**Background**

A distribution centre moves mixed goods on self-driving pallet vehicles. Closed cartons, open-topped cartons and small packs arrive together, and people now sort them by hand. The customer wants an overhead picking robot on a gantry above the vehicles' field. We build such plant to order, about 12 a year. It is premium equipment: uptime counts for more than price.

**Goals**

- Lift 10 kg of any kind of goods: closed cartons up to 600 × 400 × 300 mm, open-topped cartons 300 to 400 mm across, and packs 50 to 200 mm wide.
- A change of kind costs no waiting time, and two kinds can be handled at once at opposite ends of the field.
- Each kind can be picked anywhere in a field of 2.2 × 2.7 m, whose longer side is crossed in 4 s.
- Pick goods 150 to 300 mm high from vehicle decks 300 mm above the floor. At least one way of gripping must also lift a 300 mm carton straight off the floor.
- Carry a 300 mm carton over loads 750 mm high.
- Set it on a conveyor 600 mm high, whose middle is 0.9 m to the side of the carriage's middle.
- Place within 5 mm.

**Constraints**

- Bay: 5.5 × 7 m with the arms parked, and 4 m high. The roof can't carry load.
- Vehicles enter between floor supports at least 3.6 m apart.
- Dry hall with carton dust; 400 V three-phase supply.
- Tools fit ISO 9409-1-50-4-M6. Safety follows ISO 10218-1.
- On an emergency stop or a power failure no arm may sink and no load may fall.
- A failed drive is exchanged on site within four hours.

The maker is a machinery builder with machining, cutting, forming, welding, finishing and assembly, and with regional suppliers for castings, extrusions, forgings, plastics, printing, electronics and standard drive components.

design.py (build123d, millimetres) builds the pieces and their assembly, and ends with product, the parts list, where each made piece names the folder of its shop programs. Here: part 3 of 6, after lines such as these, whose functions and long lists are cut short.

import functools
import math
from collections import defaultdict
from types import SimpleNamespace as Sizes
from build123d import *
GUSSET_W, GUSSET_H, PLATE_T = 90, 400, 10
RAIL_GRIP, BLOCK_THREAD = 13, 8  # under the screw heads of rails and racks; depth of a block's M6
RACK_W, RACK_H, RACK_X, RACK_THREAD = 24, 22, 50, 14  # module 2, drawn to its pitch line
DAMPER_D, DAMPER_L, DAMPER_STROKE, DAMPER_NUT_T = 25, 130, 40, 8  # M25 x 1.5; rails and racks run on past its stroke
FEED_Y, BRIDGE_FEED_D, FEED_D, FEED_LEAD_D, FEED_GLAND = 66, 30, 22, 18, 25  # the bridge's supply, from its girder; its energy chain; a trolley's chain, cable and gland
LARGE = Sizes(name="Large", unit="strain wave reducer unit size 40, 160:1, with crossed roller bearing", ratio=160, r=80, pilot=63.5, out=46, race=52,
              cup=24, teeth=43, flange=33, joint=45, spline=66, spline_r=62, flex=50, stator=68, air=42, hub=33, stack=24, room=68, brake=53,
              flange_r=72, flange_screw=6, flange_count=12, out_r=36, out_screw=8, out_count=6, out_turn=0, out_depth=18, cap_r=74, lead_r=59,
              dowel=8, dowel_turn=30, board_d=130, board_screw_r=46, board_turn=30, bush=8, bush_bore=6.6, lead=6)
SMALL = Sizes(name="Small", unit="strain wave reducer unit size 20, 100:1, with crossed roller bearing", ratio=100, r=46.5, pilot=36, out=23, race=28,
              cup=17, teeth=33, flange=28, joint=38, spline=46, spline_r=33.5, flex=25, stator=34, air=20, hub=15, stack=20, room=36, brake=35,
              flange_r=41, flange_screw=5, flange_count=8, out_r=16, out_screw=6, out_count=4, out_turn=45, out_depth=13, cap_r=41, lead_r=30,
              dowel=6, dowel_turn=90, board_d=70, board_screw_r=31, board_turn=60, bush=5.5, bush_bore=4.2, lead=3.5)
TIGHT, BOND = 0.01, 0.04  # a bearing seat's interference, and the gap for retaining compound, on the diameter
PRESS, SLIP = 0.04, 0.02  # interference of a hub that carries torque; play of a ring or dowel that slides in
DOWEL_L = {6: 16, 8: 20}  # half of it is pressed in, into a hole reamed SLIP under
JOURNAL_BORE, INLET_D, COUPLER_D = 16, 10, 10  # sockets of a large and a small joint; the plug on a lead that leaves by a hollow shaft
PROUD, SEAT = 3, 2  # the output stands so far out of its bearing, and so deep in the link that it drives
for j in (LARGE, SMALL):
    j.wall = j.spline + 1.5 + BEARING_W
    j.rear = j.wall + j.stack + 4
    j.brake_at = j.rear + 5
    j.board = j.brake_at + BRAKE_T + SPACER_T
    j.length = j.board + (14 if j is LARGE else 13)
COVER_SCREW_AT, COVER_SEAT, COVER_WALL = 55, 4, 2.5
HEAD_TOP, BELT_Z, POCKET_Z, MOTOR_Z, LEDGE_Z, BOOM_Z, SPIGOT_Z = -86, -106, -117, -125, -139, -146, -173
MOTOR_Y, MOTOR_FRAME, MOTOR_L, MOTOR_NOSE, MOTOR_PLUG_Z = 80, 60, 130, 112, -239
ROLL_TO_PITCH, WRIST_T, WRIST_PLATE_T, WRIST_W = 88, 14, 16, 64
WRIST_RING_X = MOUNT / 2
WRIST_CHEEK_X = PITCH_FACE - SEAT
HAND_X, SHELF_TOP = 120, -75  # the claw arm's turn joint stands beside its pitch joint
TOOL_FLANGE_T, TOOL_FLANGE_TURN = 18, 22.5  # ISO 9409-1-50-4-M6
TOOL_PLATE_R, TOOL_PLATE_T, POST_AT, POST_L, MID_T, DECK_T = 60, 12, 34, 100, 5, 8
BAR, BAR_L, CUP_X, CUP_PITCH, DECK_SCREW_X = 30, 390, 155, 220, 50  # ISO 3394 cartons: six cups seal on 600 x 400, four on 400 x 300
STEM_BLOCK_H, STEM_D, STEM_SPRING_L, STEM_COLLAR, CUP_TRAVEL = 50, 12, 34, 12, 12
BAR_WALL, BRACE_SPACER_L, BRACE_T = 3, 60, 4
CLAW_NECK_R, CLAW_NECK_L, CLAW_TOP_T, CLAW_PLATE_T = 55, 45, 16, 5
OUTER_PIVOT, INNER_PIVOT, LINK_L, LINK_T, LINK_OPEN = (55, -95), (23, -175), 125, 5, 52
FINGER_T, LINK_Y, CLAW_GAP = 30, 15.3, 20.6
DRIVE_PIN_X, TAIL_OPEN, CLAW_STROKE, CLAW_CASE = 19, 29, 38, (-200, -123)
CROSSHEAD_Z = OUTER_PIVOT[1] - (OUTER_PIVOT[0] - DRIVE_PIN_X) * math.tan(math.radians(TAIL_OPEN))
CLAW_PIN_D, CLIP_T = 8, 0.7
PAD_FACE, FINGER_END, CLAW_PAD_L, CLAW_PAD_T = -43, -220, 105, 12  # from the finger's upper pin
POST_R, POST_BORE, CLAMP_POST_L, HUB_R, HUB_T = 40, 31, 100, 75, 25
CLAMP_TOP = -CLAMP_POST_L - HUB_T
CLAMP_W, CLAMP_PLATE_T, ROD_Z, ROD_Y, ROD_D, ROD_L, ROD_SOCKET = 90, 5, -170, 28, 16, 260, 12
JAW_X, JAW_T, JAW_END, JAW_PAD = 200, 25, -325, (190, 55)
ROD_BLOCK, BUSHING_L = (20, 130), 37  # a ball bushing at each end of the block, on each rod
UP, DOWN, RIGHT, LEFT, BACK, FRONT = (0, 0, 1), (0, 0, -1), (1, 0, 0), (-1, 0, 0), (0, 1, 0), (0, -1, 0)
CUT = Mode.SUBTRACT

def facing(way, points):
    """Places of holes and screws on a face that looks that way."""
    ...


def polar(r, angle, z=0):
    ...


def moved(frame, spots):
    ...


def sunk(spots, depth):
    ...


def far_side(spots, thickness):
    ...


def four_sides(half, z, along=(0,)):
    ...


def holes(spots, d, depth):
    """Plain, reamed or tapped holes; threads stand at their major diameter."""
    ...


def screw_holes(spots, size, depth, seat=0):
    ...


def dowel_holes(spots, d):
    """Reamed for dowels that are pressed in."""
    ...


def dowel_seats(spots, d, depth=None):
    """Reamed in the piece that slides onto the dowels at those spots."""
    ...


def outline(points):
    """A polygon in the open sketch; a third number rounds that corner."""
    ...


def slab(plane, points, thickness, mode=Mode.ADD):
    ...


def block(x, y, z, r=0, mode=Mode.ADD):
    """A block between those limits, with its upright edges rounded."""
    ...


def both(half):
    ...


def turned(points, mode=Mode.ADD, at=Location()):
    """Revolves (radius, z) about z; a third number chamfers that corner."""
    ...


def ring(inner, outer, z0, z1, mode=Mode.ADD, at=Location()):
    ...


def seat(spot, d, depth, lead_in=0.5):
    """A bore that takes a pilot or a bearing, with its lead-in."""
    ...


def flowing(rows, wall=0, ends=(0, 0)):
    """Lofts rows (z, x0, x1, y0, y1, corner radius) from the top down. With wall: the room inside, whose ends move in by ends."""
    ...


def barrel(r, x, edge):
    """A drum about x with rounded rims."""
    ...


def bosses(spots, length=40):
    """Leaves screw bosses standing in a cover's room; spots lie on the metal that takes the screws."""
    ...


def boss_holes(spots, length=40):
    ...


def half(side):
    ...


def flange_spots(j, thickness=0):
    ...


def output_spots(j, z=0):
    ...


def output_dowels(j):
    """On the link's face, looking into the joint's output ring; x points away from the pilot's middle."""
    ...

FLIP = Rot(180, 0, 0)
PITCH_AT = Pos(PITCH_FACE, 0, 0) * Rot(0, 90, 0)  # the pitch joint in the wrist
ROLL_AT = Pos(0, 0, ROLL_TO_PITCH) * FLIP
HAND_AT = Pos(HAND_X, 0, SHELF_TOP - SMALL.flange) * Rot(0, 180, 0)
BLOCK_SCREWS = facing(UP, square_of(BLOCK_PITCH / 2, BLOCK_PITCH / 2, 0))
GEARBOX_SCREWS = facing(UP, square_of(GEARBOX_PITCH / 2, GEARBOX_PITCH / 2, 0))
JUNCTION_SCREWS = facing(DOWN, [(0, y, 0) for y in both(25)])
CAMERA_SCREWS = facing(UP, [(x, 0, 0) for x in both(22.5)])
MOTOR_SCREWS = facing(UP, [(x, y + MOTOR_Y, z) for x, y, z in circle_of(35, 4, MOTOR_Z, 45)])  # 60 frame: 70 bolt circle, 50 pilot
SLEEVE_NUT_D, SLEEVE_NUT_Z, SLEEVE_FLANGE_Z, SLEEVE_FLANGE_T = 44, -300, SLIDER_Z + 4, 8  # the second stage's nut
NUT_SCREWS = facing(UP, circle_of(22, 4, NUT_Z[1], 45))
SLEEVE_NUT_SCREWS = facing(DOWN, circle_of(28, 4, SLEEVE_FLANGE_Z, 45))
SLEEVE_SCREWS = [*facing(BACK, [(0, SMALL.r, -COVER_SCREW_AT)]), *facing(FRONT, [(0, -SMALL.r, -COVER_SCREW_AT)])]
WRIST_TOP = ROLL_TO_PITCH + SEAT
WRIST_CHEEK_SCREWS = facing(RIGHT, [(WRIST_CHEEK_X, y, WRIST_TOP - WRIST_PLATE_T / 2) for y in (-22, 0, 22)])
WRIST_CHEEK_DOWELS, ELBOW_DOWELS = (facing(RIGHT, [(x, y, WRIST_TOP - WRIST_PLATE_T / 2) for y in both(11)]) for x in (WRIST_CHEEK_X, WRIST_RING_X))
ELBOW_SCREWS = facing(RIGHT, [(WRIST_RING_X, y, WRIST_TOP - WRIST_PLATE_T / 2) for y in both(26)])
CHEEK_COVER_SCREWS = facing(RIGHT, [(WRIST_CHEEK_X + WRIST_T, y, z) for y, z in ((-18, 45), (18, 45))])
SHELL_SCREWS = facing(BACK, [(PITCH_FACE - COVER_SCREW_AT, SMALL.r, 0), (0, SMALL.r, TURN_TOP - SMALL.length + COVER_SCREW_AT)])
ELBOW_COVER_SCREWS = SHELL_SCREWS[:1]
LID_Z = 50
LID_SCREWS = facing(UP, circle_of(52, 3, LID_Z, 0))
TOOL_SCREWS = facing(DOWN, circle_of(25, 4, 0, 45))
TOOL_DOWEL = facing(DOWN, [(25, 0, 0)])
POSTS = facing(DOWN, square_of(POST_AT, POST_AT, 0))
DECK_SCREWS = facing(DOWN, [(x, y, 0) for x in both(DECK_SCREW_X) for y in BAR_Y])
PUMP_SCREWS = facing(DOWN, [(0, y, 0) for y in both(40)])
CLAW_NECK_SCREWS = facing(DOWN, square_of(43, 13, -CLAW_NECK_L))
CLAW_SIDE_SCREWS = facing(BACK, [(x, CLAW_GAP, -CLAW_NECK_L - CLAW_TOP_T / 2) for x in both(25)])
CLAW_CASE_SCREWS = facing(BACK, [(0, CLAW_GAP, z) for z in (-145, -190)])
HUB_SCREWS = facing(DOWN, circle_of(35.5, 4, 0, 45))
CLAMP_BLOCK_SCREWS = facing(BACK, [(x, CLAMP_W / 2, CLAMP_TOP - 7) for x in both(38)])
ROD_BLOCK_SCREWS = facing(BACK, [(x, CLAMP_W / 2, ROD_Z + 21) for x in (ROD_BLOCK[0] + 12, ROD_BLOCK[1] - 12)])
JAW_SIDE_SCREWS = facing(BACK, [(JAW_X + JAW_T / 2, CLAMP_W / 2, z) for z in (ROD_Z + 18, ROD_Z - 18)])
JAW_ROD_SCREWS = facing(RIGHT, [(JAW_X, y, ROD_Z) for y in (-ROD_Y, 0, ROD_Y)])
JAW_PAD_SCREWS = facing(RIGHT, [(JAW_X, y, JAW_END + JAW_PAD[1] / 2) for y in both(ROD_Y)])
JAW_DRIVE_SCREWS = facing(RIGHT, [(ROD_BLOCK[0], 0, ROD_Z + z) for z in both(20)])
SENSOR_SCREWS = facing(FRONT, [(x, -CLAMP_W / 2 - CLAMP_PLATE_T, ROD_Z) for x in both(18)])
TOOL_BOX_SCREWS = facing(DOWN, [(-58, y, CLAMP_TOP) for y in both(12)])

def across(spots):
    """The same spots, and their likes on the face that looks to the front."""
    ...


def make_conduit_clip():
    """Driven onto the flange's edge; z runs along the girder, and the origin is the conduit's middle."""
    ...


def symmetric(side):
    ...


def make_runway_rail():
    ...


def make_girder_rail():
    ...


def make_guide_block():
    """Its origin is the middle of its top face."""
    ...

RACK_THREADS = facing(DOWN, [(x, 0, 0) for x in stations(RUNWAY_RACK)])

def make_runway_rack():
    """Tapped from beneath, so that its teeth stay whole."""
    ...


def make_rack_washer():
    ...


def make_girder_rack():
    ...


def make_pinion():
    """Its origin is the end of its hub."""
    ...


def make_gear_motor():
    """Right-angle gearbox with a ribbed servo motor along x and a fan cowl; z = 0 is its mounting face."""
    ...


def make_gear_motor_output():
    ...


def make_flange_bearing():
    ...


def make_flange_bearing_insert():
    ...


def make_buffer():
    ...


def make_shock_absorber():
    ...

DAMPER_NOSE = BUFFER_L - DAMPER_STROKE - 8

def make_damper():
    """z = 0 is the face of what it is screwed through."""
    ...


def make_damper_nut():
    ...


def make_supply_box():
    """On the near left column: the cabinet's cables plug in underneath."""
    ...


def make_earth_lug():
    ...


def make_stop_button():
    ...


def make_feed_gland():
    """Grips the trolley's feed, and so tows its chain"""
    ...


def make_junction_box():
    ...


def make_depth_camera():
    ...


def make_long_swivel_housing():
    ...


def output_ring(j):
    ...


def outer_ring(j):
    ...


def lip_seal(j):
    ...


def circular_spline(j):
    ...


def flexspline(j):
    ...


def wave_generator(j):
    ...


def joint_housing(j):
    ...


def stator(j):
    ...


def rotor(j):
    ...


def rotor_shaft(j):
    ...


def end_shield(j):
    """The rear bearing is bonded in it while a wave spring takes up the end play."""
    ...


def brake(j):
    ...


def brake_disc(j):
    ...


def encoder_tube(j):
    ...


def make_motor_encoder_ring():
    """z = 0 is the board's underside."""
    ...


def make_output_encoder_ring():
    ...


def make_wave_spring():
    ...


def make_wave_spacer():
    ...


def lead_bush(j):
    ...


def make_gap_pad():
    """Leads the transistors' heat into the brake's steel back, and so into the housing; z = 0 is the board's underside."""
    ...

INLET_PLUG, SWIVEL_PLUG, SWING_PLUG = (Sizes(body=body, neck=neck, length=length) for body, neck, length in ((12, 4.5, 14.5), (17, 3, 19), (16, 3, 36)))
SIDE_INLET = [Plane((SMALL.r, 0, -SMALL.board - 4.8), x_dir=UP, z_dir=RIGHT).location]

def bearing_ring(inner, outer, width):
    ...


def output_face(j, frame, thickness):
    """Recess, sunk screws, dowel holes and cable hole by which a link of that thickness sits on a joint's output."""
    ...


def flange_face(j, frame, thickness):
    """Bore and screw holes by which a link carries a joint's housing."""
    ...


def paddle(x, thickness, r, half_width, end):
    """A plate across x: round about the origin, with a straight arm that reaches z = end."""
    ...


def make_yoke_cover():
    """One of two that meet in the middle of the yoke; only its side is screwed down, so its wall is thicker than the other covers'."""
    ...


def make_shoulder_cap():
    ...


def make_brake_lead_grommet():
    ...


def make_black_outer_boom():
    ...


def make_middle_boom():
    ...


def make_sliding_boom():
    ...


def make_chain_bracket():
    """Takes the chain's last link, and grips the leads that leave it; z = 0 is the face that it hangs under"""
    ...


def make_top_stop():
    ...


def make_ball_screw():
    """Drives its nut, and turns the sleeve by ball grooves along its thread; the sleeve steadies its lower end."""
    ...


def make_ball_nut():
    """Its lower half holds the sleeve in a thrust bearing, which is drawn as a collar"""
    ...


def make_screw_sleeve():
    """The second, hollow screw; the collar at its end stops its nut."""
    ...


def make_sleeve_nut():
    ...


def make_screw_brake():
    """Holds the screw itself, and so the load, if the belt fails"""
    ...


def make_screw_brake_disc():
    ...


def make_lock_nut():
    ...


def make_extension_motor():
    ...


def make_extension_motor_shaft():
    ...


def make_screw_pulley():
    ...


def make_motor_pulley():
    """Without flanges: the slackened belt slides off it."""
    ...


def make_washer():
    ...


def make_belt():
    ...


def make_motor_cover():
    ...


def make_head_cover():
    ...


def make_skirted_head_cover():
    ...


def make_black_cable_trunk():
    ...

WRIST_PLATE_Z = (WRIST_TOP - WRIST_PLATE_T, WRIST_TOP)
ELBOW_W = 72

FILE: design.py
def make_elbow_plate():
    with BuildPart() as part:
        slab(Plane.XY.offset(WRIST_PLATE_Z[0]), [(-WRIST_W / 2, -ELBOW_W / 2, 30), (WRIST_RING_X, -ELBOW_W / 2), (WRIST_RING_X, ELBOW_W / 2), (-WRIST_W / 2, ELBOW_W / 2, 30)], WRIST_PLATE_T)
        output_face(SMALL, ROLL_AT, WRIST_PLATE_T)
        holes(ELBOW_SCREWS, 6, 16)
        dowel_holes(ELBOW_DOWELS, 6)
    return part.part


def make_elbow_ring():
    with BuildPart() as part:
        paddle(WRIST_RING_X, WRIST_T, SMALL.r, ELBOW_W / 2, WRIST_TOP)
        flange_face(SMALL, PITCH_AT, WRIST_T)
        screw_holes(sunk(ELBOW_SCREWS, -WRIST_T), 6, WRIST_T, 6.5)
        dowel_seats(ELBOW_DOWELS, 6)
    return part.part


SHELF_DOWELS = far_side(moved(FLIP, sunk(WRIST_CHEEK_DOWELS, -WRIST_T)), 0)


def make_hand_shelf():
    root = WRIST_CHEEK_X + WRIST_T
    with BuildPart() as part:
        with BuildSketch(Plane.XY.offset(SHELF_TOP - WRIST_T)):
            with Locations((HAND_X, 0)):
                Circle(SMALL.r + 1)
            with Locations(((root + HAND_X) / 2, 0)):
                Rectangle(HAND_X - root, WRIST_W)
            fillet([v for v in vertices() if root + 1 < v.X < HAND_X], 12)
        extrude(amount=WRIST_T)
        flange_face(SMALL, HAND_AT, WRIST_T)
        holes(far_side(moved(FLIP, sunk(WRIST_CHEEK_SCREWS, -WRIST_T)), 0), 6, 13)
        dowel_holes(SHELF_DOWELS, 6)
    return part.part


def make_guard_ring():
    with BuildPart() as part:
        turned([(SMALL.pilot + 0.05, 0, 0.5), (64, 0, 1), (64, WRIST_T, 2), (SMALL.pilot + 0.05, WRIST_T)])
        screw_holes(flange_spots(SMALL, SMALL.flange + WRIST_T), 5, WRIST_T)
    return part.part


TOOL_FLANGE_AT = Pos(0, 0, TOOL_FLANGE_T - SEAT) * Rot(0, 0, TOOL_FLANGE_TURN) * FLIP  # the turn joint's output, from the tool's face
TOOL_PILOT, TOOL_WALL = 31.5, 10


def make_tool_flange():
    """ISO 9409-1-50-4-M6: four M6 on a 50 circle, a 31.5 recess, a dowel of 6, 63 across"""
    top = TOOL_FLANGE_T
    with BuildPart() as part:
        turned([(4.5, 4), (TOOL_PILOT / 2, 4), (TOOL_PILOT / 2, 0, 0.5), (31.5, 0, 0.5), (31.5, top, 0.5), (SMALL.out + 0.025, top, 0.5), (SMALL.out + 0.025, top - SEAT), (4.5, top - SEAT)])
        screw_holes(moved(TOOL_FLANGE_AT, output_spots(SMALL, top - SEAT)), 6, top - SEAT, 10)
        holes(TOOL_SCREWS, 6, 10)
        dowel_holes(TOOL_DOWEL, 6)
        dowel_holes(moved(TOOL_FLANGE_AT, output_dowels(SMALL)), SMALL.dowel)
    return part.part


def roll_sleeve(radii):
    """Round the roll joint, and drawn as that stands: radii from its top to its bottom."""
    heights = (-116, -80, -40, -4)
    with BuildPart() as room:
        with BuildSketch(Plane.XZ):
            with BuildLine():
                Spline(*[(r - COVER_WALL, z) for r, z in zip(radii, heights)])
                Polyline((radii[0] - COVER_WALL, heights[0]), (0, heights[0]), (0, heights[-1]), (radii[-1] - COVER_WALL, heights[-1]))
            make_face()
        revolve(axis=Axis.Z)
        bosses(SLEEVE_SCREWS)
    with BuildPart() as part:
        with BuildSketch(Plane.XZ):
            with BuildLine():
                Spline(*zip(radii, heights))
                Polyline((radii[0], heights[0]), (0, heights[0]), (0, heights[-1]), (radii[-1], heights[-1]))
            make_face()
        revolve(axis=Axis.Z)
        add(room.part, mode=CUT)
        boss_holes(SLEEVE_SCREWS)
        holes(sunk(SIDE_INLET, -10), INLET_PLUG.body + 2, 12)
    return part.part


def make_roll_cone():
    return roll_sleeve((50, 52, 57, 63))


def make_roll_sleeve():
    return roll_sleeve((50, 52, 53, 52))


def cheek_skin(wall):
    with BuildPart() as skin:
        paddle(WRIST_CHEEK_X + 1 - wall, WRIST_T + 7, 44 - wall, WRIST_W / 2 + 5 - wall, WRIST_TOP + wall)
        fillet(faces().sort_by(Axis.X)[-1].edges().sort_by(Axis.Z)[:-1], 8 - wall)
    return skin.part

def make_cheek_cover():
    with BuildPart() as room:
        add(cheek_skin(COVER_WALL))
        bosses(CHEEK_COVER_SCREWS)
    with BuildPart() as part:
        add(cheek_skin(0))
        add(room.part, mode=CUT)
        boss_holes(CHEEK_COVER_SCREWS)
    return part.part


BALL_WRIST = Sizes(drum=62, skirt=(61, -100, -152), rows=[(-5, -60, 48, -57, 57, 26), (-40, -62, 48, -64, 64, 32), (-60, -64, 49, -64, 64, 38), (-86, -67, 65, -66, 66, 56), (-106, -64, 64, -64, 64, 62)])
CAN_WRIST = Sizes(drum=57, skirt=(69, -84, -146), rows=[(-5, -60, 48, -53, 53, 26), (-40, -65, 48, -62, 62, 36), (-60, -67, 49, -64, 64, 42), (-80, -67, 64, -67, 67, 60), (-90, -67, 67, -67, 67, 66)])
ELBOW = Sizes(drum=56, skirt=None, rows=[(WRIST_TOP, -50, 48, -48, 48, 24), (55, -62, 48, -48, 48, 24), (5, -62, 48, -50, 50, 24)])
BAND_Z = (-108, -92)


def wrist_shell(shape, side):
    """Drum round the pitch joint that flows into the turn joint's can, or up to the roll joint's sleeve."""
    drum = (-64, WRIST_CHEEK_X - 1.5)
    screws = [spot for spot in across(SHELL_SCREWS if shape.skirt else ELBOW_COVER_SCREWS) if spot.position.Y * side > 0]
    with BuildPart() as room:
        barrel(shape.drum - 3, (drum[0] + 3, drum[1] - 3), 11)
        barrel(SMALL.pilot + 1, (0, 60), 1)
        if shape.skirt:
            r, top, bottom = shape.skirt
            flowing(shape.rows, COVER_WALL, (0, COVER_WALL if shape is BALL_WRIST else 0))
            ring(0, r - 3, bottom, top - 3)
            ring(0, SMALL.r + 6, bottom, top + 5)
        else:
            flowing(shape.rows, COVER_WALL, (-1, 0))
        bosses(screws)
    with BuildPart() as part:
        barrel(shape.drum, drum, 14)
        flowing(shape.rows)
        if shape.skirt:
            turned([(0, top), (r, top, 1), (r, bottom, 1), (0, bottom)])
        add(room.part, mode=CUT)
        half(side)
        boss_holes(screws)
    return part.part


def make_ball_shell_back():
    return wrist_shell(BALL_WRIST, 1)


def make_ball_shell_front():
    return wrist_shell(BALL_WRIST, -1)


def make_can_shell_back():
    return wrist_shell(CAN_WRIST, 1)


def make_can_shell_front():
    return wrist_shell(CAN_WRIST, -1)


def make_elbow_shell_back():
    return wrist_shell(ELBOW, 1)


def make_elbow_shell_front():
    return wrist_shell(ELBOW, -1)


def make_bumper_strip():
    """One on each shell, so that the shells come off singly."""
    with BuildPart() as part:
        r = CAN_WRIST.skirt[0] + BOND
        turned([(r, BAND_Z[0]), (r + 2.6, BAND_Z[0], 1), (r + 2.6, BAND_Z[1], 1), (r, BAND_Z[1])])
        half(1)
    return part.part


HAND_CAN_SCREWS = moved(Pos(-HAND_X, 0, 0) * HAND_AT, SLEEVE_SCREWS)


def make_hand_can():
    """Its z axis is the claw arm's turn axis; the slot passes over the wrist cheek."""
    collar, bottom = WRIST_CHEEK_X + 0.5 - HAND_X, SHELF_TOP - WRIST_T - 8
    with BuildPart() as room:
        turned([(0, bottom), (61.6, bottom), (63, -50), (63, 20), (59.5, LID_Z - 9), (46, LID_Z - 9), (46, LID_Z), (0, LID_Z)])
        barrel(WRIST_W / 2 + 1, (collar - 3, -40), 1)
        block((collar - 3, -40), both(WRIST_W / 2 + 1), (bottom, 0))
        bosses(HAND_CAN_SCREWS)
    with BuildPart() as part:
        with BuildSketch(Plane.XZ):
            with BuildLine():
                Spline((64, bottom), (66, -50), (66, 15), (62, LID_Z))
                Polyline((64, bottom), (0, bottom), (0, LID_Z), (62, LID_Z))
            make_face()
        revolve(axis=Axis.Z)
        barrel(44, (collar, -20), 3)
        add(room.part, mode=CUT)
        boss_holes(HAND_CAN_SCREWS)
        holes(LID_SCREWS, 2.2, 9)
    return part.part


def make_hand_lid():
    with BuildPart() as part:
        with BuildSketch(Plane.XZ):
            outline([(0, LID_Z + 15), (0, LID_Z + 18), (57, LID_Z + 16, 8), (62, LID_Z), (46, LID_Z), (46, LID_Z + 13)])
        revolve(axis=Axis.Z)
        holes(sunk(LID_SCREWS, -20), 3.3, 20)
        holes(sunk(LID_SCREWS, -20), 6.5, 15)
    return part.part


# ------------------------------------------------------------------ tools
def tool_mount(wall):
    """Screw holes and dowel hole of ISO 9409-1-50-4-M6."""
    screw_holes(sunk(TOOL_SCREWS, -wall), 6, wall)
    holes(sunk(TOOL_DOWEL, -wall), 6.1, wall)


PILOT = [(4.5, 3), (TOOL_PILOT / 2 - 0.025, 3, 0.5), (TOOL_PILOT / 2 - 0.025, 0)]


def make_tool_plate():
    with BuildPart() as part:
        turned([*PILOT, (TOOL_PLATE_R, 0, 1), (TOOL_PLATE_R, -TOOL_PLATE_T, 1), (4.5, -TOOL_PLATE_T)])
        tool_mount(TOOL_PLATE_T)
        holes(sunk(POSTS, -TOOL_PLATE_T), 6, TOOL_PLATE_T)
    return part.part


POST_STUD = 12


def make_tool_post():
    with BuildPart() as part:
        with BuildSketch():
            RegularPolygon(6.5, 6, major_radius=False)
        extrude(amount=-POST_L)
        ring(0, 3, 0, POST_STUD)
        holes(facing(DOWN, [(0, 0, -POST_L)]), 6, 16)
    return part.part


def make_mid_plate():
    with BuildPart() as part:
        block(both(75), both(85), (0, MID_T), 16)
        block(both(22), both(60), (0, MID_T), 12, CUT)
        screw_holes(POSTS, 6, MID_T)
    return part.part


def make_deck():
    with BuildPart() as part:
        block(both(DECK_SCREW_X + 14), both(CUP_PITCH + BAR / 2), (0, DECK_T), 10)
        for y in ((65, CUP_PITCH - 22), (22 - CUP_PITCH, -65)):
            block(both(DECK_SCREW_X - 6), y, (0, DECK_T), 14, CUT)
        screw_holes(POSTS, 6, DECK_T)
        screw_holes(PUMP_SCREWS, 4, DECK_T)
        holes(DECK_SCREWS, 5, DECK_T)
    return part.part


STEM_BLOCK_WALL = 8
STEM_BLOCK_SCREW = facing(FRONT, [(11, -BAR / 2, 0)])


def make_cup_bar():
    with BuildPart() as part:
        with BuildSketch(Plane.YZ):
            RectangleRounded(BAR, BAR, 4.5)
            RectangleRounded(BAR - 2 * BAR_WALL, BAR - 2 * BAR_WALL, 1.5, mode=CUT)
        extrude(amount=BAR_L / 2, both=True)
        screw_holes(facing(UP, [(x, 0, BAR / 2) for x in both(DECK_SCREW_X)]), 5, BAR_WALL)
        holes(facing(DOWN, [(x, 0, -BAR / 2) for x in both(DECK_SCREW_X)]), 10.5, BAR_WALL)  # the spacers pass, and bear on the upper wall
        holes(facing(UP, [(x, 0, BAR / 2) for x in both(CUP_X)]), STEM_D + 1, BAR)
        for turn in (0, 180):
            screw_holes(moved(Rot(0, 0, turn) * Pos(CUP_X, 0, 0), STEM_BLOCK_SCREW), 5, BAR)
    return part.part


def make_cup_brace():
    with BuildPart() as part:
        block(both(CUP_X - 16), both(CUP_PITCH + 8), (0, BRACE_T), 24)
        for y in ((8, CUP_PITCH - 8), (8 - CUP_PITCH, -8)):
            block(both(CUP_X - 30), y, (0, BRACE_T), 12, CUT)
        screw_holes(DECK_SCREWS, 5, BRACE_T)
    return part.part


def make_brace_spacer():
    return bearing_ring(5.3, 10, BRACE_SPACER_L)


def make_stem_block():
    with BuildPart() as part:
        with BuildSketch(Plane.YZ):
            RectangleRounded(BAR + 2 * STEM_BLOCK_WALL, STEM_BLOCK_H, 3)
            RectangleRounded(BAR + 0.1, BAR + 0.1, 4.5, mode=CUT)
        extrude(amount=18, both=True)
        holes([Pos(0, 0, STEM_BLOCK_H / 2)], STEM_D, STEM_BLOCK_H)
        screw_holes(sunk(STEM_BLOCK_SCREW, -STEM_BLOCK_WALL), 5, STEM_BLOCK_WALL)
        holes(sunk(STEM_BLOCK_SCREW, BAR), 5, STEM_BLOCK_WALL)
    return part.part


STEM_TOP, STEM_END, G_EIGHTH = STEM_BLOCK_H / 2 + 9, -STEM_BLOCK_H / 2 - STEM_SPRING_L - STEM_COLLAR, 9.73


def make_cup_stem():
    """Hollow; G1/8 for the cup below, M8 x 1 for the hose fitting above."""
    r, clip, collar = STEM_D / 2 - 0.03, STEM_BLOCK_H / 2, STEM_END + STEM_COLLAR
    with BuildPart() as part:
        turned([(3.5, STEM_TOP), (r, STEM_TOP, 0.5), (r, clip + 1.3), (5, clip + 1.3), (5, clip), (r, clip), (r, -clip - CUP_TRAVEL), (7, -clip - CUP_TRAVEL), (7, collar),
                (9.75, collar), (9.75, STEM_END, 0.5), (3.5, STEM_END)])
        holes([Pos(0, 0, STEM_TOP)], 8, 7)
        holes([Pos(0, 0, STEM_END) * FLIP], G_EIGHTH, 8)
    return part.part


STEM_SPRING = Sizes(wire=1.4, outer=18, coils=6, free=42)


def make_stem_spring():
    return bearing_ring(STEM_SPRING.outer - 2 * STEM_SPRING.wire, STEM_SPRING.outer, STEM_SPRING_L)


def e_clip(groove, outside, thickness):
    with BuildPart() as part:
        ring(groove / 2, outside / 2, 0, thickness)
        block((0, outside), both(0.42 * groove), (0, thickness), mode=CUT)
    return part.part


def make_stem_clip():
    return e_clip(10, 20, 1.2)


def make_pin_clip():
    return e_clip(6, 12, CLIP_T)


def make_hose_fitting():
    with BuildPart() as part:
        turned([(2, -5), (4, -5), (4, 0), (6.5, 0), (6.5, 16), (5, 16), (5, 20), (3.1, 20), (3.1, 6), (2, 6)])
    return part.part


CUP_FITTING_L, CUP_H = 32, 50


def make_cup_fitting():
    with BuildPart() as part:
        turned([(3, 6), (G_EIGHTH / 2, 6), (G_EIGHTH / 2, 0), (12, 0), (12, -10), (17, -14), (17, -CUP_FITTING_L), (9, -CUP_FITTING_L), (9, -CUP_FITTING_L - 6), (3, -CUP_FITTING_L - 6)])
    return part.part


def make_suction_cup():
    folds = [(16, 0), (17, -7), (28, -15), (28, -18), (19, -25), (30, -33), (30, -36), (22, -42), (32, -CUP_H)]
    with BuildPart() as part:
        turned([(9, 0), *folds, *[(r - 3, z) for r, z in folds[:1:-1]], (14, -8), (9, -6)])
    return part.part


PUMP_H, PUMP_PORTS = 92, [(side * 26, y, 78) for side in (-1, 1) for y in (-16, 0, 16)]


def make_vacuum_unit():
    with BuildPart() as part:
        block(both(26), both(70), (0, PUMP_H - 28), 8)
        block(both(26), both(26), (PUMP_H - 28, PUMP_H), 3)
        for y in both(48):
            turned([(0, PUMP_H - 28), (18, PUMP_H - 28), (18, PUMP_H + 4, 4), (0, PUMP_H + 4)], at=Pos(0, y, 0))
        for x, y, z in PUMP_PORTS:
            holes(facing((x, 0, 0), [(x, y, z)]), 6.2, 10)
        holes(PUMP_SCREWS, 4, 9)
    return part.part


NECK_INLET_Z = -26
NECK_INLETS = four_sides(CLAW_NECK_R, NECK_INLET_Z)[:3]


def make_claw_neck():
    with BuildPart() as part:
        turned([*PILOT, (CLAW_NECK_R, 0, 3), (CLAW_NECK_R, -CLAW_NECK_L, 3), (35, -CLAW_NECK_L, 0.5), (35, -TOOL_WALL), (4.5, -TOOL_WALL)])
        tool_mount(TOOL_WALL)
        holes(CLAW_NECK_SCREWS, 5, 12)
        holes(NECK_INLETS, 9, 23)
    return part.part


def make_claw_top():
    with BuildPart() as part:
        block(both(CLAW_NECK_R), both(CLAW_GAP), (-CLAW_NECK_L - CLAW_TOP_T, -CLAW_NECK_L))
        screw_holes(sunk(CLAW_NECK_SCREWS, -CLAW_TOP_T), 5, CLAW_TOP_T, 5.5)
        holes(across(CLAW_SIDE_SCREWS), 5, 10)
    return part.part


UPRIGHT = Rot(90, 0, 0)  # stands a flat piece up: its y becomes z, and its thickness runs toward the front


def flat_spots(spots, thickness):
    """The holes of an upright plate, as it lies flat."""
    return facing(UP, [(spot.position.X, spot.position.Z, thickness) for spot in spots])


def make_claw_side():
    with BuildPart() as part:
        slab(Plane.XY, symmetric([(CLAW_NECK_R, -CLAW_NECK_L), (67, -80, 10), (67, -110, 10), (58, -125, 10), (58, -170, 10), (34, -202, 8)]), CLAW_PLATE_T)
        screw_holes(flat_spots([*CLAW_SIDE_SCREWS, *CLAW_CASE_SCREWS], CLAW_PLATE_T), 5, CLAW_PLATE_T)
        holes(facing(UP, [(side * x, z, CLAW_PLATE_T) for side in (-1, 1) for x, z in (OUTER_PIVOT, INNER_PIVOT)]), CLAW_PIN_D, CLAW_PLATE_T)
    return part.part


LINK_BUSH_D, TAIL_ANGLE = 11, 270 + TAIL_OPEN - LINK_OPEN


def claw_link(tail):
    with BuildPart() as part:
        with BuildSketch():
            Circle(9.5)
            with Locations((LINK_L / 2, 0)):
                SlotCenterToCenter(LINK_L, 16)
            if tail:
                with Locations(polar(21, TAIL_ANGLE)):
                    SlotCenterToCenter(42, 15, rotation=TAIL_ANGLE)
                with Locations(polar(38.6, TAIL_ANGLE)):
                    SlotCenterToCenter(6.4, 6.25, rotation=TAIL_ANGLE, mode=CUT)
        extrude(amount=LINK_T)
        holes([Pos(0, 0, LINK_T)], LINK_BUSH_D, LINK_T)
        holes([Pos(LINK_L, 0, LINK_T)], CLAW_PIN_D, LINK_T)
    return part.part


def make_outer_link():
    return claw_link(True)


def make_inner_link():
    return claw_link(False)


def make_link_bush():
    """Pressed into a pair of links, which it makes one."""
    r, end = (LINK_BUSH_D + PRESS) / 2, LINK_Y + LINK_T
    with BuildPart() as part:
        turned([(CLAW_PIN_D / 2, -end), (r, -end, 0.3), (r, -LINK_Y), (7, -LINK_Y), (7, LINK_Y), (r, LINK_Y), (r, end, 0.3), (CLAW_PIN_D / 2, end)])
    return part.part


def claw_pin(grip):
    r, groove = CLAW_PIN_D / 2 - 0.025, -grip - 0.1
    with BuildPart() as part:
        turned([(0, 2), (5.75, 2, 0.5), (5.75, 0), (r, 0), (r, groove), (3, groove), (3, groove - 0.8), (r, groove - 0.8), (r, groove - 2.8, 0.5), (0, groove - 2.8)])
    return part.part


PIN_GRIP = {"Body pin": 2 * (CLAW_GAP + CLAW_PLATE_T), "Finger pin": 2 * (LINK_Y + LINK_T)}


def make_body_pin():
    return claw_pin(PIN_GRIP["Body pin"])


def make_finger_pin():
    return claw_pin(PIN_GRIP["Finger pin"])


FINGER_PINS = [(0, 0), (INNER_PIVOT[0] - OUTER_PIVOT[0], INNER_PIVOT[1] - OUTER_PIVOT[1])]


def make_finger():
    back = PAD_FACE + CLAW_PAD_T
    with BuildPart() as part:
        slab(Plane.XY.offset(-FINGER_T / 2), [(13, 10, 8), (-14, -82, 30), (-20, FINGER_END, 4), (back, FINGER_END), (back, -104, 20), (-42, -80, 20), (-6, 10, 8)], FINGER_T)
        holes(facing(UP, [(x, y, FINGER_T / 2) for x, y in FINGER_PINS]), CLAW_PIN_D, FINGER_T)
    return part.part


def make_finger_pad():
    with BuildPart() as part:
        block(both(CLAW_PAD_L / 2), both(FINGER_T / 2), (0, CLAW_PAD_T), 3)
    return part.part


CROSSHEAD_TOP = -CLAW_NECK_L - CLAW_TOP_T - CLAW_STROKE


def make_crosshead():
    with BuildPart() as part:
        block(both(DRIVE_PIN_X + 8), both(FINGER_T / 2), (CLAW_CASE[1], CROSSHEAD_TOP))
        holes(facing(BACK, [(x, FINGER_T / 2, CROSSHEAD_Z) for x in both(DRIVE_PIN_X)]), 6 - SLIP, FINGER_T)
        screw_holes([Pos(0, 0, CROSSHEAD_TOP)], 6, CROSSHEAD_TOP - CLAW_CASE[1], 6.5)
    return part.part


def make_claw_actuator():
    with BuildPart() as part:
        block(both(12), both(CLAW_GAP), CLAW_CASE, 2)
        block(both(42), both(14.5), (CLAW_CASE[1] - 40, CLAW_CASE[1]), 6)  # its motor and gear lie across, between the links
        ring(0, 5.05, CLAW_CASE[0] + 10, CLAW_CASE[1], CUT)
        holes(across(CLAW_CASE_SCREWS), 5, 10)
    return part.part


def make_claw_actuator_rod():
    with BuildPart() as part:
        ring(0, 5, CLAW_CASE[0] + 11, CLAW_CASE[1])
        holes([Pos(0, 0, CLAW_CASE[1])], 6, 15)
    return part.part


def make_clamp_post():
    with BuildPart() as part:
        turned([*PILOT, (POST_R, 0, 1), (POST_R, -CLAMP_POST_L, 0.5), (POST_BORE, -CLAMP_POST_L, 0.5), (POST_BORE, -TOOL_WALL), (4.5, -TOOL_WALL)])
        tool_mount(TOOL_WALL)
        holes(sunk(HUB_SCREWS, -CLAMP_POST_L), 5, 14)
    return part.part


def make_clamp_hub():
    with BuildPart() as part:
        turned([(20, -CLAMP_POST_L), (HUB_R, -CLAMP_POST_L, 2), (HUB_R, CLAMP_TOP, 8), (20, CLAMP_TOP)])
        screw_holes(sunk(HUB_SCREWS, CLAMP_TOP), 5, HUB_T)
        screw_holes(TOOL_BOX_SCREWS, 4, HUB_T)
    return part.part


CLAMP_BLOCK_T, CLAMP_Z = 14, (ROD_Z - 26, ROD_Z + 30)


def make_clamp_block():
    with BuildPart() as part:
        block(both(CLAMP_W / 2), both(CLAMP_W / 2), (CLAMP_TOP - CLAMP_BLOCK_T, CLAMP_TOP))
        ring(0, 20, CLAMP_TOP - CLAMP_BLOCK_T, CLAMP_TOP, CUT)
        screw_holes(sunk(HUB_SCREWS, CLAMP_TOP - CLAMP_BLOCK_T), 5, CLAMP_BLOCK_T, 6)
        holes(across(CLAMP_BLOCK_SCREWS), 6, 13)
    return part.part


FIXED_JAW_SCREWS = facing(BACK, [(-spot.position.X, spot.position.Y, spot.position.Z) for spot in JAW_SIDE_SCREWS])


def make_clamp_side():
    (low, high), end = CLAMP_Z, -JAW_X - JAW_T
    with BuildPart() as part:
        slab(Plane.XY, [(end, low, 4), (-170, low, 10), (-150, low + 16, 10), (20, low + 16, 10), (40, low, 10), (ROD_BLOCK[1], low, 4), (ROD_BLOCK[1], high, 4), (85, CLAMP_TOP, 10),
                        (-130, CLAMP_TOP, 10), (-175, high, 10), (end, high, 4)], CLAMP_PLATE_T)
        screw_holes(flat_spots([*CLAMP_BLOCK_SCREWS, *ROD_BLOCK_SCREWS, *FIXED_JAW_SCREWS], CLAMP_PLATE_T), 6, CLAMP_PLATE_T)
        holes(flat_spots(SENSOR_SCREWS, CLAMP_PLATE_T), 4, CLAMP_PLATE_T)
    return part.part


BUSHING_D = 28


def make_rod_block():
    length = ROD_BLOCK[1] - ROD_BLOCK[0]
    with BuildPart() as part:
        block(ROD_BLOCK, both(CLAMP_W / 2), CLAMP_Z)
        ends = facing(RIGHT, [(ROD_BLOCK[1], y, ROD_Z) for y in both(ROD_Y)])
        for spot in (*ends, *far_side(ends, length)):
            seat(spot, BUSHING_D + BOND, BUSHING_L)
        holes([*ends, *facing(RIGHT, [(ROD_BLOCK[1], 0, ROD_Z)])], ROD_D + 2, length)
        holes(far_side(JAW_DRIVE_SCREWS, 0), 4, 10)
        holes(across(ROD_BLOCK_SCREWS), 6, 13)
    return part.part


def make_ball_bushing():
    return bearing_ring(ROD_D + 0.04, BUSHING_D, BUSHING_L)


ROD_ENDS = [Pos(0, 0, ROD_SOCKET), Pos(0, 0, -ROD_L) * FLIP]


def make_guide_rod():
    with BuildPart() as part:
        ring(0, ROD_D / 2, -ROD_L, ROD_SOCKET)
        holes(ROD_ENDS, 6, 15)
    return part.part


def make_rod_washer():
    return bearing_ring(6.6, 22, 2)


def make_jaw_leg():
    with BuildPart() as part:
        slab(Plane.YZ.offset(JAW_X), symmetric([(CLAMP_W / 2, JAW_END, 6), (CLAMP_W / 2, CLAMP_Z[1], 3)]), JAW_T)
        slab(Plane.YZ.offset(JAW_X), symmetric([(14, JAW_END + 14, 9), (14, ROD_Z - 24, 9)]), JAW_T, CUT)
        screw_holes(sunk([*JAW_ROD_SCREWS, *JAW_PAD_SCREWS], -JAW_T), 6, JAW_T, 6.5)
        for y in both(ROD_Y):
            seat(facing(LEFT, [(JAW_X, y, ROD_Z)])[0], ROD_D + SLIP, ROD_SOCKET)
        holes(across(JAW_SIDE_SCREWS), 6, 13)
    return part.part


JAW_PLATE_T, JAW_PAD_T = 15, 12  # the pads close to 276 and open to 426: both sides of a 400 x 300 carton


def make_jaw_plate():
    with BuildPart() as part:
        block(both(JAW_PAD[1] / 2), both(JAW_PAD[0] / 2), (0, JAW_PLATE_T), 8)
        holes(facing(UP, [(0, spot.position.Y, JAW_PLATE_T) for spot in JAW_PAD_SCREWS]), 6, JAW_PLATE_T)
    return part.part


def make_jaw_pad():
    with BuildPart() as part:
        block(both(JAW_PAD[1] / 2), both(JAW_PAD[0] / 2), (0, JAW_PAD_T), 8)
    return part.part


ALONG_ROD = Pos(0, 0, ROD_Z) * Rot(0, 90, 0)


def make_clamp_actuator():
    """Its motor lies folded back over its barrel."""
    face, back = ROD_BLOCK[0], ROD_BLOCK[0] - 216
    with BuildPart() as part:
        block((face - 8, face), both(13), (ROD_Z - 26, ROD_Z + 26))
        ring(0, 15, back, face - 8, at=ALONG_ROD)
        ring(0, 13, back, back + 110, at=Pos(0, 0, 29) * ALONG_ROD)
        block((back, back + 22), both(12), (ROD_Z, ROD_Z + 29))
        ring(0, 6.05, face - 175, face, CUT, ALONG_ROD)
        screw_holes(far_side(JAW_DRIVE_SCREWS, 8), 4, 8)
    return part.part


def make_clamp_actuator_rod():
    with BuildPart() as part:
        ring(0, 6, -ROD_L - 20, 0)
        holes([Location()], 6, 15)
    return part.part


def make_carton_sensor():
    side = -CLAMP_W / 2 - CLAMP_PLATE_T
    with BuildPart() as part:
        block(both(26), (side - 4, side), (ROD_Z - 9, ROD_Z + 9))
        block(both(11), (side - 30, side), (ROD_Z - 12, ROD_Z + 9))
        turned([(0, ROD_Z - 12), (21, ROD_Z - 12), (21, ROD_Z - 16), (6, ROD_Z - 42), (0, ROD_Z - 42)], at=Pos(0, side - 22, 0))
        screw_holes(sunk(SENSOR_SCREWS, -4), 4, 4)
    return part.part


def make_tool_box():
    with BuildPart() as part:
        block((-74, -43), both(20), (-CLAMP_POST_L, -CLAMP_POST_L + 70), 4)
        holes(sunk(TOOL_BOX_SCREWS, HUB_T), 4, 8)
    return part.part


# ------------------------------------------------------------------ standard parts
HEADS = {"ISO4762": {3: (5.5, 3, 2.5), 4: (7, 4, 3), 5: (8.5, 5, 4), 6: (10, 6, 5), 8: (13, 8, 6), 10: (16, 10, 8)}, "ISO7380": {4: (7.6, 2.2, 2.5), 5: (9.5, 2.75, 3), 6: (10.5, 3.3, 4)}, "TAPPING": {2.9: (5.6, 2.2, 2)}}


def make_screw(standard, size, length):
    d, h, key = HEADS[standard][size]
    with BuildPart() as part:
        turned([(0, -length), (size / 2, -length), (size / 2, 0), (d / 2, 0), (d / 2, h) if standard == "ISO4762" else (d / 2, h, 0.7 * h), (0, h)])
        with BuildSketch(Plane.XY.offset(h)):
            RegularPolygon(key / 2, 6, major_radius=False)
        extrude(amount=-0.55 * h, mode=CUT)
    return part.part


def make_dowel(d, length):
    with BuildPart() as part:
        ring(0, d / 2, 0, length)
    return part.part


def make_diamond_pin(d):
    """Its round shank is pressed in to z = 0; beyond a neck, its head is relieved along x, and bears on two lands across"""
    half = DOWEL_L[d] / 2
    with BuildPart() as part:
        ring(0, d / 2, -half, 0)
        ring(0, 0.4 * d, 0, 1)
        ring(0, (d - SLIP / 2) / 2, 1, half)
        for side in (-1, 1):
            slab(Plane.XY, [(0, 0.9 * d), (0.35 * side * d, 0), (0, -0.9 * d), (side * d, 0)], half, CUT)
    return part.part


# ------------------------------------------------------------------ parts list
STEEL, ALUMINIUM, TUBE_ALLOY, ACETAL, NYLON = "mild steel S235", "aluminium 6061-T6", "aluminium 6063-T6", "acetal (POM)", "PA12"
BLUE, SILVER, BLACK, ZINC = "#1f5aa6 paint", "aluminium", "#18181a paint", "zinc steel"
CREAM, GREY, PALE, DARK, SKY = "#cfc8b4 paint", "#a9a8a3 paint", "#c4c7c9 paint", "#3c3a3a paint", "#9db4c6 paint"
PIECES, MAKERS = {}, {}


def made(name, maker, material, finish, **words):
    PIECES[name], MAKERS[name] = {"folder": maker.__name__.removeprefix("make_"), "material": material, "finish": finish, **words}, maker


def bought(name, maker, what, finish=None, grams=None, material=None, threads=(), **words):
    given = {"finish": finish, "grams": grams, "material": material, "threads": list(threads)}
    PIECES[name], MAKERS[name] = {"bought": what, **{key: value for key, value in given.items() if value}, **words}, maker


def xyz(vector):
    return [round(v, 4) for v in vector]


def threads(spots, d, depth, male=False, pitch=None):
    pitch = pitch or {3: 0.5, 4: 0.7, 5: 0.8, 6: 1, 8: 1.25}[d]
    return [{"male": male, "d": d, "pitch": pitch, "from": xyz(a.position), "to": xyz(b.position)} for a, b in zip(spots, sunk(spots, depth))]


def make_large_housing():
    return joint_housing(LARGE)


def make_small_housing():
    return joint_housing(SMALL)


def make_large_rotor_shaft():
    return rotor_shaft(LARGE)


def make_small_rotor_shaft():
    return rotor_shaft(SMALL)


def make_large_end_shield():
    return end_shield(LARGE)


def make_small_end_shield():
    return end_shield(SMALL)


def make_large_encoder_tube():
    return encoder_tube(LARGE)


def make_small_encoder_tube():
    return encoder_tube(SMALL)


def by_name(name):
    return globals()["make_" + name.lower().replace(" ", "_")]


for name in ("Column", "Supply column", "Column foot", "Column cap", "Column gusset", "Runway top flange", "Runway bottom flange", "Runway web", "Girder flange",
             "Girder rail flange", "Girder rack flange", "Girder web", "Girder box web", "Girder tie", "Lead tie", "Tie knee", "Truck foot", "Truck post", "Truck stiffener", "End stop",
             "Drive bracket", "Trolley beam", "Lead web", "Damper post", "Chain trough", "Chain fence", "Front tow arm", "Rear tow arm"):
    made(name, by_name(name), STEEL, BLUE)
for name, finish in (("Trolley end plate", PALE), ("Hanger", BLACK), ("Drive shelf", PALE)):
    made(name, by_name(name), STEEL, finish)
for name in ("Short pinion shaft", "Long pinion shaft", "Bridge pinion shaft"):
    made(name, by_name(name), "steel C45", "blackened steel")
for name in ("Large rotor shaft", "Small rotor shaft"):
    made(name, by_name(name), "alloy steel 42CrMo4", "steel")
for name in ("Suction carriage plate", "Claw carriage plate", "Clamp carriage plate", "Shelf block", "Short swivel housing", "Large housing", "Small housing", "Large end shield",
             "Small end shield", "Large cap", "Small cap", "Mount cap", "Yoke top", "Drive cheek", "Bearing cheek", "Boom ring", "Belt housing", "Nut carrier", "Sleeve nut carrier",
             "Wrist plate", "Wrist cheek", "Wrist ring", "Elbow plate", "Elbow ring", "Hand shelf", "Tool plate", "Mid plate", "Deck", "Cup brace", "Stem block", "Claw neck",
             "Clamp post", "Clamp block", "Rod block", "Jaw leg"):
    made(name, by_name(name), ALUMINIUM, SILVER)
for name in ("Guard ring", "Claw top", "Claw side", "Inner link", "Finger", "Crosshead", "Clamp hub"):
    made(name, by_name(name), ALUMINIUM, "#18181a")
for name in ("Large encoder tube", "Small encoder tube", "Outer boom", "Long outer boom", "Middle boom", "Long middle boom", "Sliding boom", "Long sliding boom", "Cable trunk",
             "Cup bar", "Face strip"):
    made(name, by_name(name), TUBE_ALLOY, SILVER)
for name, maker in (("Black outer boom", make_black_outer_boom), ("Black middle boom", make_middle_boom), ("Black sliding boom", make_sliding_boom), ("Black cable trunk", make_black_cable_trunk)):
    made(name, maker, TUBE_ALLOY, "#18181a")
made("Long swivel housing", make_long_swivel_housing, ALUMINIUM, CREAM)
made("Clamp side", make_clamp_side, ALUMINIUM, "#a39a86 paint")
made("Jaw plate", make_jaw_plate, ALUMINIUM, "#a32a1c paint")
for name in ("Tool flange", "Cup stem", "Body pin", "Finger pin"):
    made(name, by_name(name), "stainless steel 303", "stainless steel")
made("Outer link", make_outer_link, "alloy steel 42CrMo4", "blackened steel")
made("Link bush", make_link_bush, "phosphor bronze", "bronze")
made("Stem spring", make_stem_spring, "spring steel", "steel")
for name in ("Guide ring", "Middle guide ring", "Mouth bush", "Middle mouth bush", "Plain mouth bush", "Plain middle mouth bush"):
    made(name, by_name(name), ACETAL, "black plastic")
made("Top stop", make_top_stop, "rubber NBR", "black rubber")
made("Finger pad", make_finger_pad, "rubber NBR", "#55672f rubber")
made("Jaw pad", make_jaw_pad, "rubber NBR", "#a32a1c rubber")
for name in ("Driver board", "Large driver board"):
    made(name, by_name(name), "FR4", "green")
COLOURS = {"Suction": (DARK, GREY, DARK), "Claw": (PALE, PALE, SKY), "Clamp": (CREAM, CREAM, CREAM)}  # yoke, boom head, caps
for arm_name, (yoke_colour, head_colour, cap_colour) in COLOURS.items():
    made(f"{arm_name} yoke cover", make_yoke_cover, NYLON, yoke_colour)
    made(f"{arm_name} shoulder cap", make_shoulder_cap, NYLON, cap_colour)
    made(f"{arm_name} head cover", make_skirted_head_cover if arm_name == "Suction" else make_head_cover, NYLON, head_colour)
    made(f"{arm_name} motor cover", make_motor_cover, NYLON, DARK if arm_name == "Suction" else head_colour)
for name, finish in (("Hose clip", GREY), ("Hose standoff", "#1c1e33 paint"), ("Duct clip", BLUE), ("Hose duct", BLACK), ("Roll cone", PALE), ("Roll sleeve", BLACK),
                     ("Ball shell back", GREY), ("Ball shell front", GREY), ("Can shell back", CREAM), ("Can shell front", GREY), ("Elbow shell back", PALE),
                     ("Elbow shell front", PALE), ("Hand can", GREY), ("Hand lid", SKY), ("Suction collar", PALE), ("Claw collar", "#1c1e33 paint"), ("Clamp collar", GREY)):
    made(name, by_name(name), NYLON, finish)
made("Suction cheek cover", make_cheek_cover, NYLON, DARK)
made("Clamp cheek cover", make_cheek_cover, NYLON, CREAM)

GUIDE, RACK = "profile rail guide size 25", "rack and pinion set module 2, 42 teeth"
GEAR_MOTOR = "servo gear motor 400 V 750 W with brake and absolute encoder, right-angle gearbox 10:1, hollow shaft 25"
EXTENSION_MOTOR = "servo motor 60 frame 48 V 750 W 4000 rpm with brake, absolute encoder and driver"
CLAW_DRIVE = "linear actuator 24 V 80 W 1500 N, 2000 N peak, stroke 38, with holding brake and driver"
CLAMP_DRIVE = "linear actuator 24 V 60 W 400 N, 600 N peak, stroke 150, with holding brake and driver"
bought("Runway rail", make_runway_rail, GUIDE, "steel", 18900)
bought("Girder rail", make_girder_rail, GUIDE, "steel", 10600)
bought("Guide block", make_guide_block, GUIDE, "steel", 510, threads=threads(BLOCK_SCREWS, 6, BLOCK_THREAD))
bought("Runway rack", make_runway_rack, RACK, "blackened steel", 24000, threads=threads(RACK_THREADS, 6, RACK_THREAD))
bought("Girder rack", make_girder_rack, RACK, "blackened steel", 13200)
bought("Rack washer", make_rack_washer, "large washer ISO 7093 M6, 6.4 x 18 x 1.6", ZINC, 3)
bought("Pinion", make_pinion, RACK, "blackened steel", 1050)
for name, grams in (("Runway rail bed", 640), ("Runway rack bed", 670), ("Girder rail bed", 360), ("Girder rack bed", 240)):
    bought(name, by_name(name), "epoxy levelling resin for machine rails, poured", "#5a5a58 plastic", grams, "epoxy resin")

bought("Gear motor", make_gear_motor, GEAR_MOTOR, "#77746c paint", 6500, threads=threads(GEARBOX_SCREWS, 8, 20))
bought("Gear motor output", make_gear_motor_output, GEAR_MOTOR, "steel", 700)
bought("Flange bearing", make_flange_bearing, "flange bearing unit 25, tapped", DARK, 620, threads=threads(GEARBOX_SCREWS, 8, 16))
bought("Flange bearing insert", make_flange_bearing_insert, "flange bearing unit 25, tapped", "steel", 120)
bought("Buffer", make_buffer, "end buffer 25 x 60, stud M8", "steel", 90, threads=threads([Location()], 8, 10, True))
DAMPER = "hydraulic shock absorber M25 x 1.5, stroke 40, 390 J, with lock nut"
bought("Damper", make_damper, DAMPER, "blackened steel", 390, threads=threads([Pos(0, 0, DAMPER_NOSE)], DAMPER_D, DAMPER_L, True, 1.5))
bought("Damper nut", make_damper_nut, DAMPER, ZINC, 25, threads=threads([Pos(0, 0, DAMPER_NUT_T)], DAMPER_D, DAMPER_NUT_T, pitch=1.5))
bought("Conduit clip", make_conduit_clip, "spring steel girder clip for 20 conduit, flange 10", BLACK, 15)
bought("Brake lead grommet", make_brake_lead_grommet, "push-in cable grommet 5.5 for a 2 mm lead", "black rubber", 0.2, "rubber")
bought("Feed gland", make_feed_gland, "cable gland M25 x 1.5 with strain relief", "black plastic", 20, threads=threads([Location()], FEED_GLAND, PLATE_T, True, 1.5))
bought("Shock absorber", make_shock_absorber, "shock absorber 25 x 130, stud M8", "blackened steel", 260, threads=threads([Location()], 8, 14, True))
bought("Supply box", make_supply_box, "connector box IP54, 400 V, 48 V, 24 V and fieldbus, with stop button", PALE, 1800)
bought("Stop button", make_stop_button, "connector box IP54, 400 V, 48 V, 24 V and fieldbus, with stop button", "red plastic", 60)
bought("Junction box", make_junction_box, "junction box 400 V, 48 V 60 A, 24 V and fieldbus, fused, with glands and earth terminal", "black plastic", 500, threads=threads(JUNCTION_SCREWS, 4, 8))
bought("Bridge box", make_junction_box, "junction box 400 V, 48 V 125 A, 24 V and fieldbus, fused, with glands and earth terminal", "black plastic", 700, threads=threads(JUNCTION_SCREWS, 4, 8))
bought("Earth lug", make_earth_lug, "ring cable lug M5 for 6 mm2", "nickel", 3)
bought("Depth camera", make_depth_camera, "depth camera 24 V 3 W", DARK, 75, threads=threads(CAMERA_SCREWS, 4, 8))
for j, masses, motor, holding in ((LARGE, (1250, 2200, 25, 850, 220, 480, 1200, 420, 620, 50), "136 x 24, 48 V 1000 W 4.2 Nm at 25 A, 6.3 Nm peak", "5 Nm"),
                                  (SMALL, (210, 490, 8, 130, 40, 100, 300, 80, 230, 40), "68 x 20, 48 V 200 W 0.9 Nm at 5.5 A, 2 Nm peak", "1.5 Nm")):
    motor, holding = f"frameless servo motor {motor}", f"spring-applied brake 24 V 7 W {holding}"
    for (name, maker, what, finish), grams in zip((
            ("output ring", output_ring, j.unit, "steel"), ("outer ring", outer_ring, j.unit, "steel"), ("lip seal", lip_seal, j.unit, "black rubber"),
            ("circular spline", circular_spline, j.unit, "blackened steel"), ("flexspline", flexspline, j.unit, "steel"), ("wave generator", wave_generator, j.unit, "steel"),
            ("stator", stator, motor, "copper"), ("rotor", rotor, motor, "blackened steel"), ("brake", brake, holding, ZINC), ("brake disc", brake_disc, holding, DARK)), masses):
        bought(f"{j.name} {name}", functools.partial(maker, j), what, finish, grams, threads=threads(output_spots(j), j.out_screw, j.out_depth) if name == "output ring" else ())
bought("Motor encoder ring", make_motor_encoder_ring, "magnetic nonius encoder ring 45, 32 and 31 pole pairs of 2 mm, for iC-MU200, absolute 19 bit", DARK, 18)
bought("Output encoder ring", make_output_encoder_ring, "magnetic nonius encoder ring 24.5, 16 and 15 pole pairs of 2 mm, for iC-MU200, absolute 18 bit", DARK, 5)
for name, what in (("Rotor bearing", "BEARING 6803"), ("Journal bearing", "BEARING 6805"), ("Screw bearing", "double-row angular contact bearing 3202, 15 x 35 x 16")):
    for half_name in ("inner", "outer"):
        bought(f"{name} {half_name}", by_name(f"{name} {half_name}"), what, "steel")
bought("Wave spring", make_wave_spring, "bearing preload wave washer 25.8 x 21, free height 1.8, 40 N at 0.6", "blackened steel", 1)  # drawn flat
bought("Wave spacer", make_wave_spacer, "spacer ring 17.1 x 19.8 x 2.5, ground", "steel", 2)
for name, j in (("Lead bush", SMALL), ("Large lead bush", LARGE)):
    bought(name, functools.partial(lead_bush, j), f"insulating bush {j.bush} x {j.bush_bore} x 7, nylon", "white plastic", 0.1)
bought("Gap pad", make_gap_pad, "thermal gap pad 58 x 18 x 6, 3 W/mK, self-adhesive", "#7d8fa0 rubber", 18, "rubber")
INLET, JOURNAL = (f"keyed push-pull connector {d}, two poles of {amps} A and four bus poles, with cord grip" for d, amps in ((INLET_D, 16), (JOURNAL_BORE, 30)))
for name, what, grams in (("Inlet socket", INLET, 4), ("Inlet plug", INLET, 10), ("Journal socket", JOURNAL, 12), ("Swivel plug", JOURNAL, 28), ("Swing plug", JOURNAL, 30)):
    bought(name, by_name(name), what, "nickel", grams)
bought("Chain bracket", make_chain_bracket, "end bracket with strain relief for a 15 mm energy chain", "black plastic", 4)
bought("Washer", make_washer, "ISO7089 M5")
LOCK_THREAD = [Pos(0, 0, BELT_Z - 10)]
TELESCOPIC = "two-stage telescopic ball screw 20 x 8 and 32 x 8, stroke 2 x 450"
bought("Ball screw", make_ball_screw, TELESCOPIC, "steel", 1300, threads=threads(LOCK_THREAD, 15, 9, True, 1))
bought("Ball nut", make_ball_nut, TELESCOPIC, "steel", 700, threads=threads(NUT_SCREWS, 5, 14))
bought("Screw sleeve", make_screw_sleeve, TELESCOPIC, "steel", 1450)
bought("Sleeve nut", make_sleeve_nut, TELESCOPIC, "steel", 420, threads=threads(SLEEVE_NUT_SCREWS, 5, SLEEVE_FLANGE_T))
bought("Screw brake", make_screw_brake, "spring-applied brake 24 V 6 W 2 Nm, bore 20 with flat", ZINC, 220)
bought("Screw brake disc", make_screw_brake_disc, "spring-applied brake 24 V 6 W 2 Nm, bore 20 with flat", DARK, 35)
bought("Lock nut", make_lock_nut, "bearing lock nut KM2", "steel", 10, threads=threads([Pos(0, 0, 5)], 15, 5, pitch=1))
bought("Extension motor", make_extension_motor, EXTENSION_MOTOR, BLACK, 1850, threads=threads(moved(Pos(0, -MOTOR_Y, 0), MOTOR_SCREWS), 5, 14))
bought("Extension motor shaft", make_extension_motor_shaft, EXTENSION_MOTOR, "steel", 130)
bought("Screw pulley", make_screw_pulley, "toothed pulley HTD 5M, 20 teeth, flanged, bore 14 with flat", SILVER, 35)
bought("Motor pulley", make_motor_pulley, "toothed pulley HTD 5M, 20 teeth, bore 14 with flat", SILVER, 32)
bought("Belt", make_belt, "toothed belt HTD 260-5M-15", "black rubber", 15, "rubber")
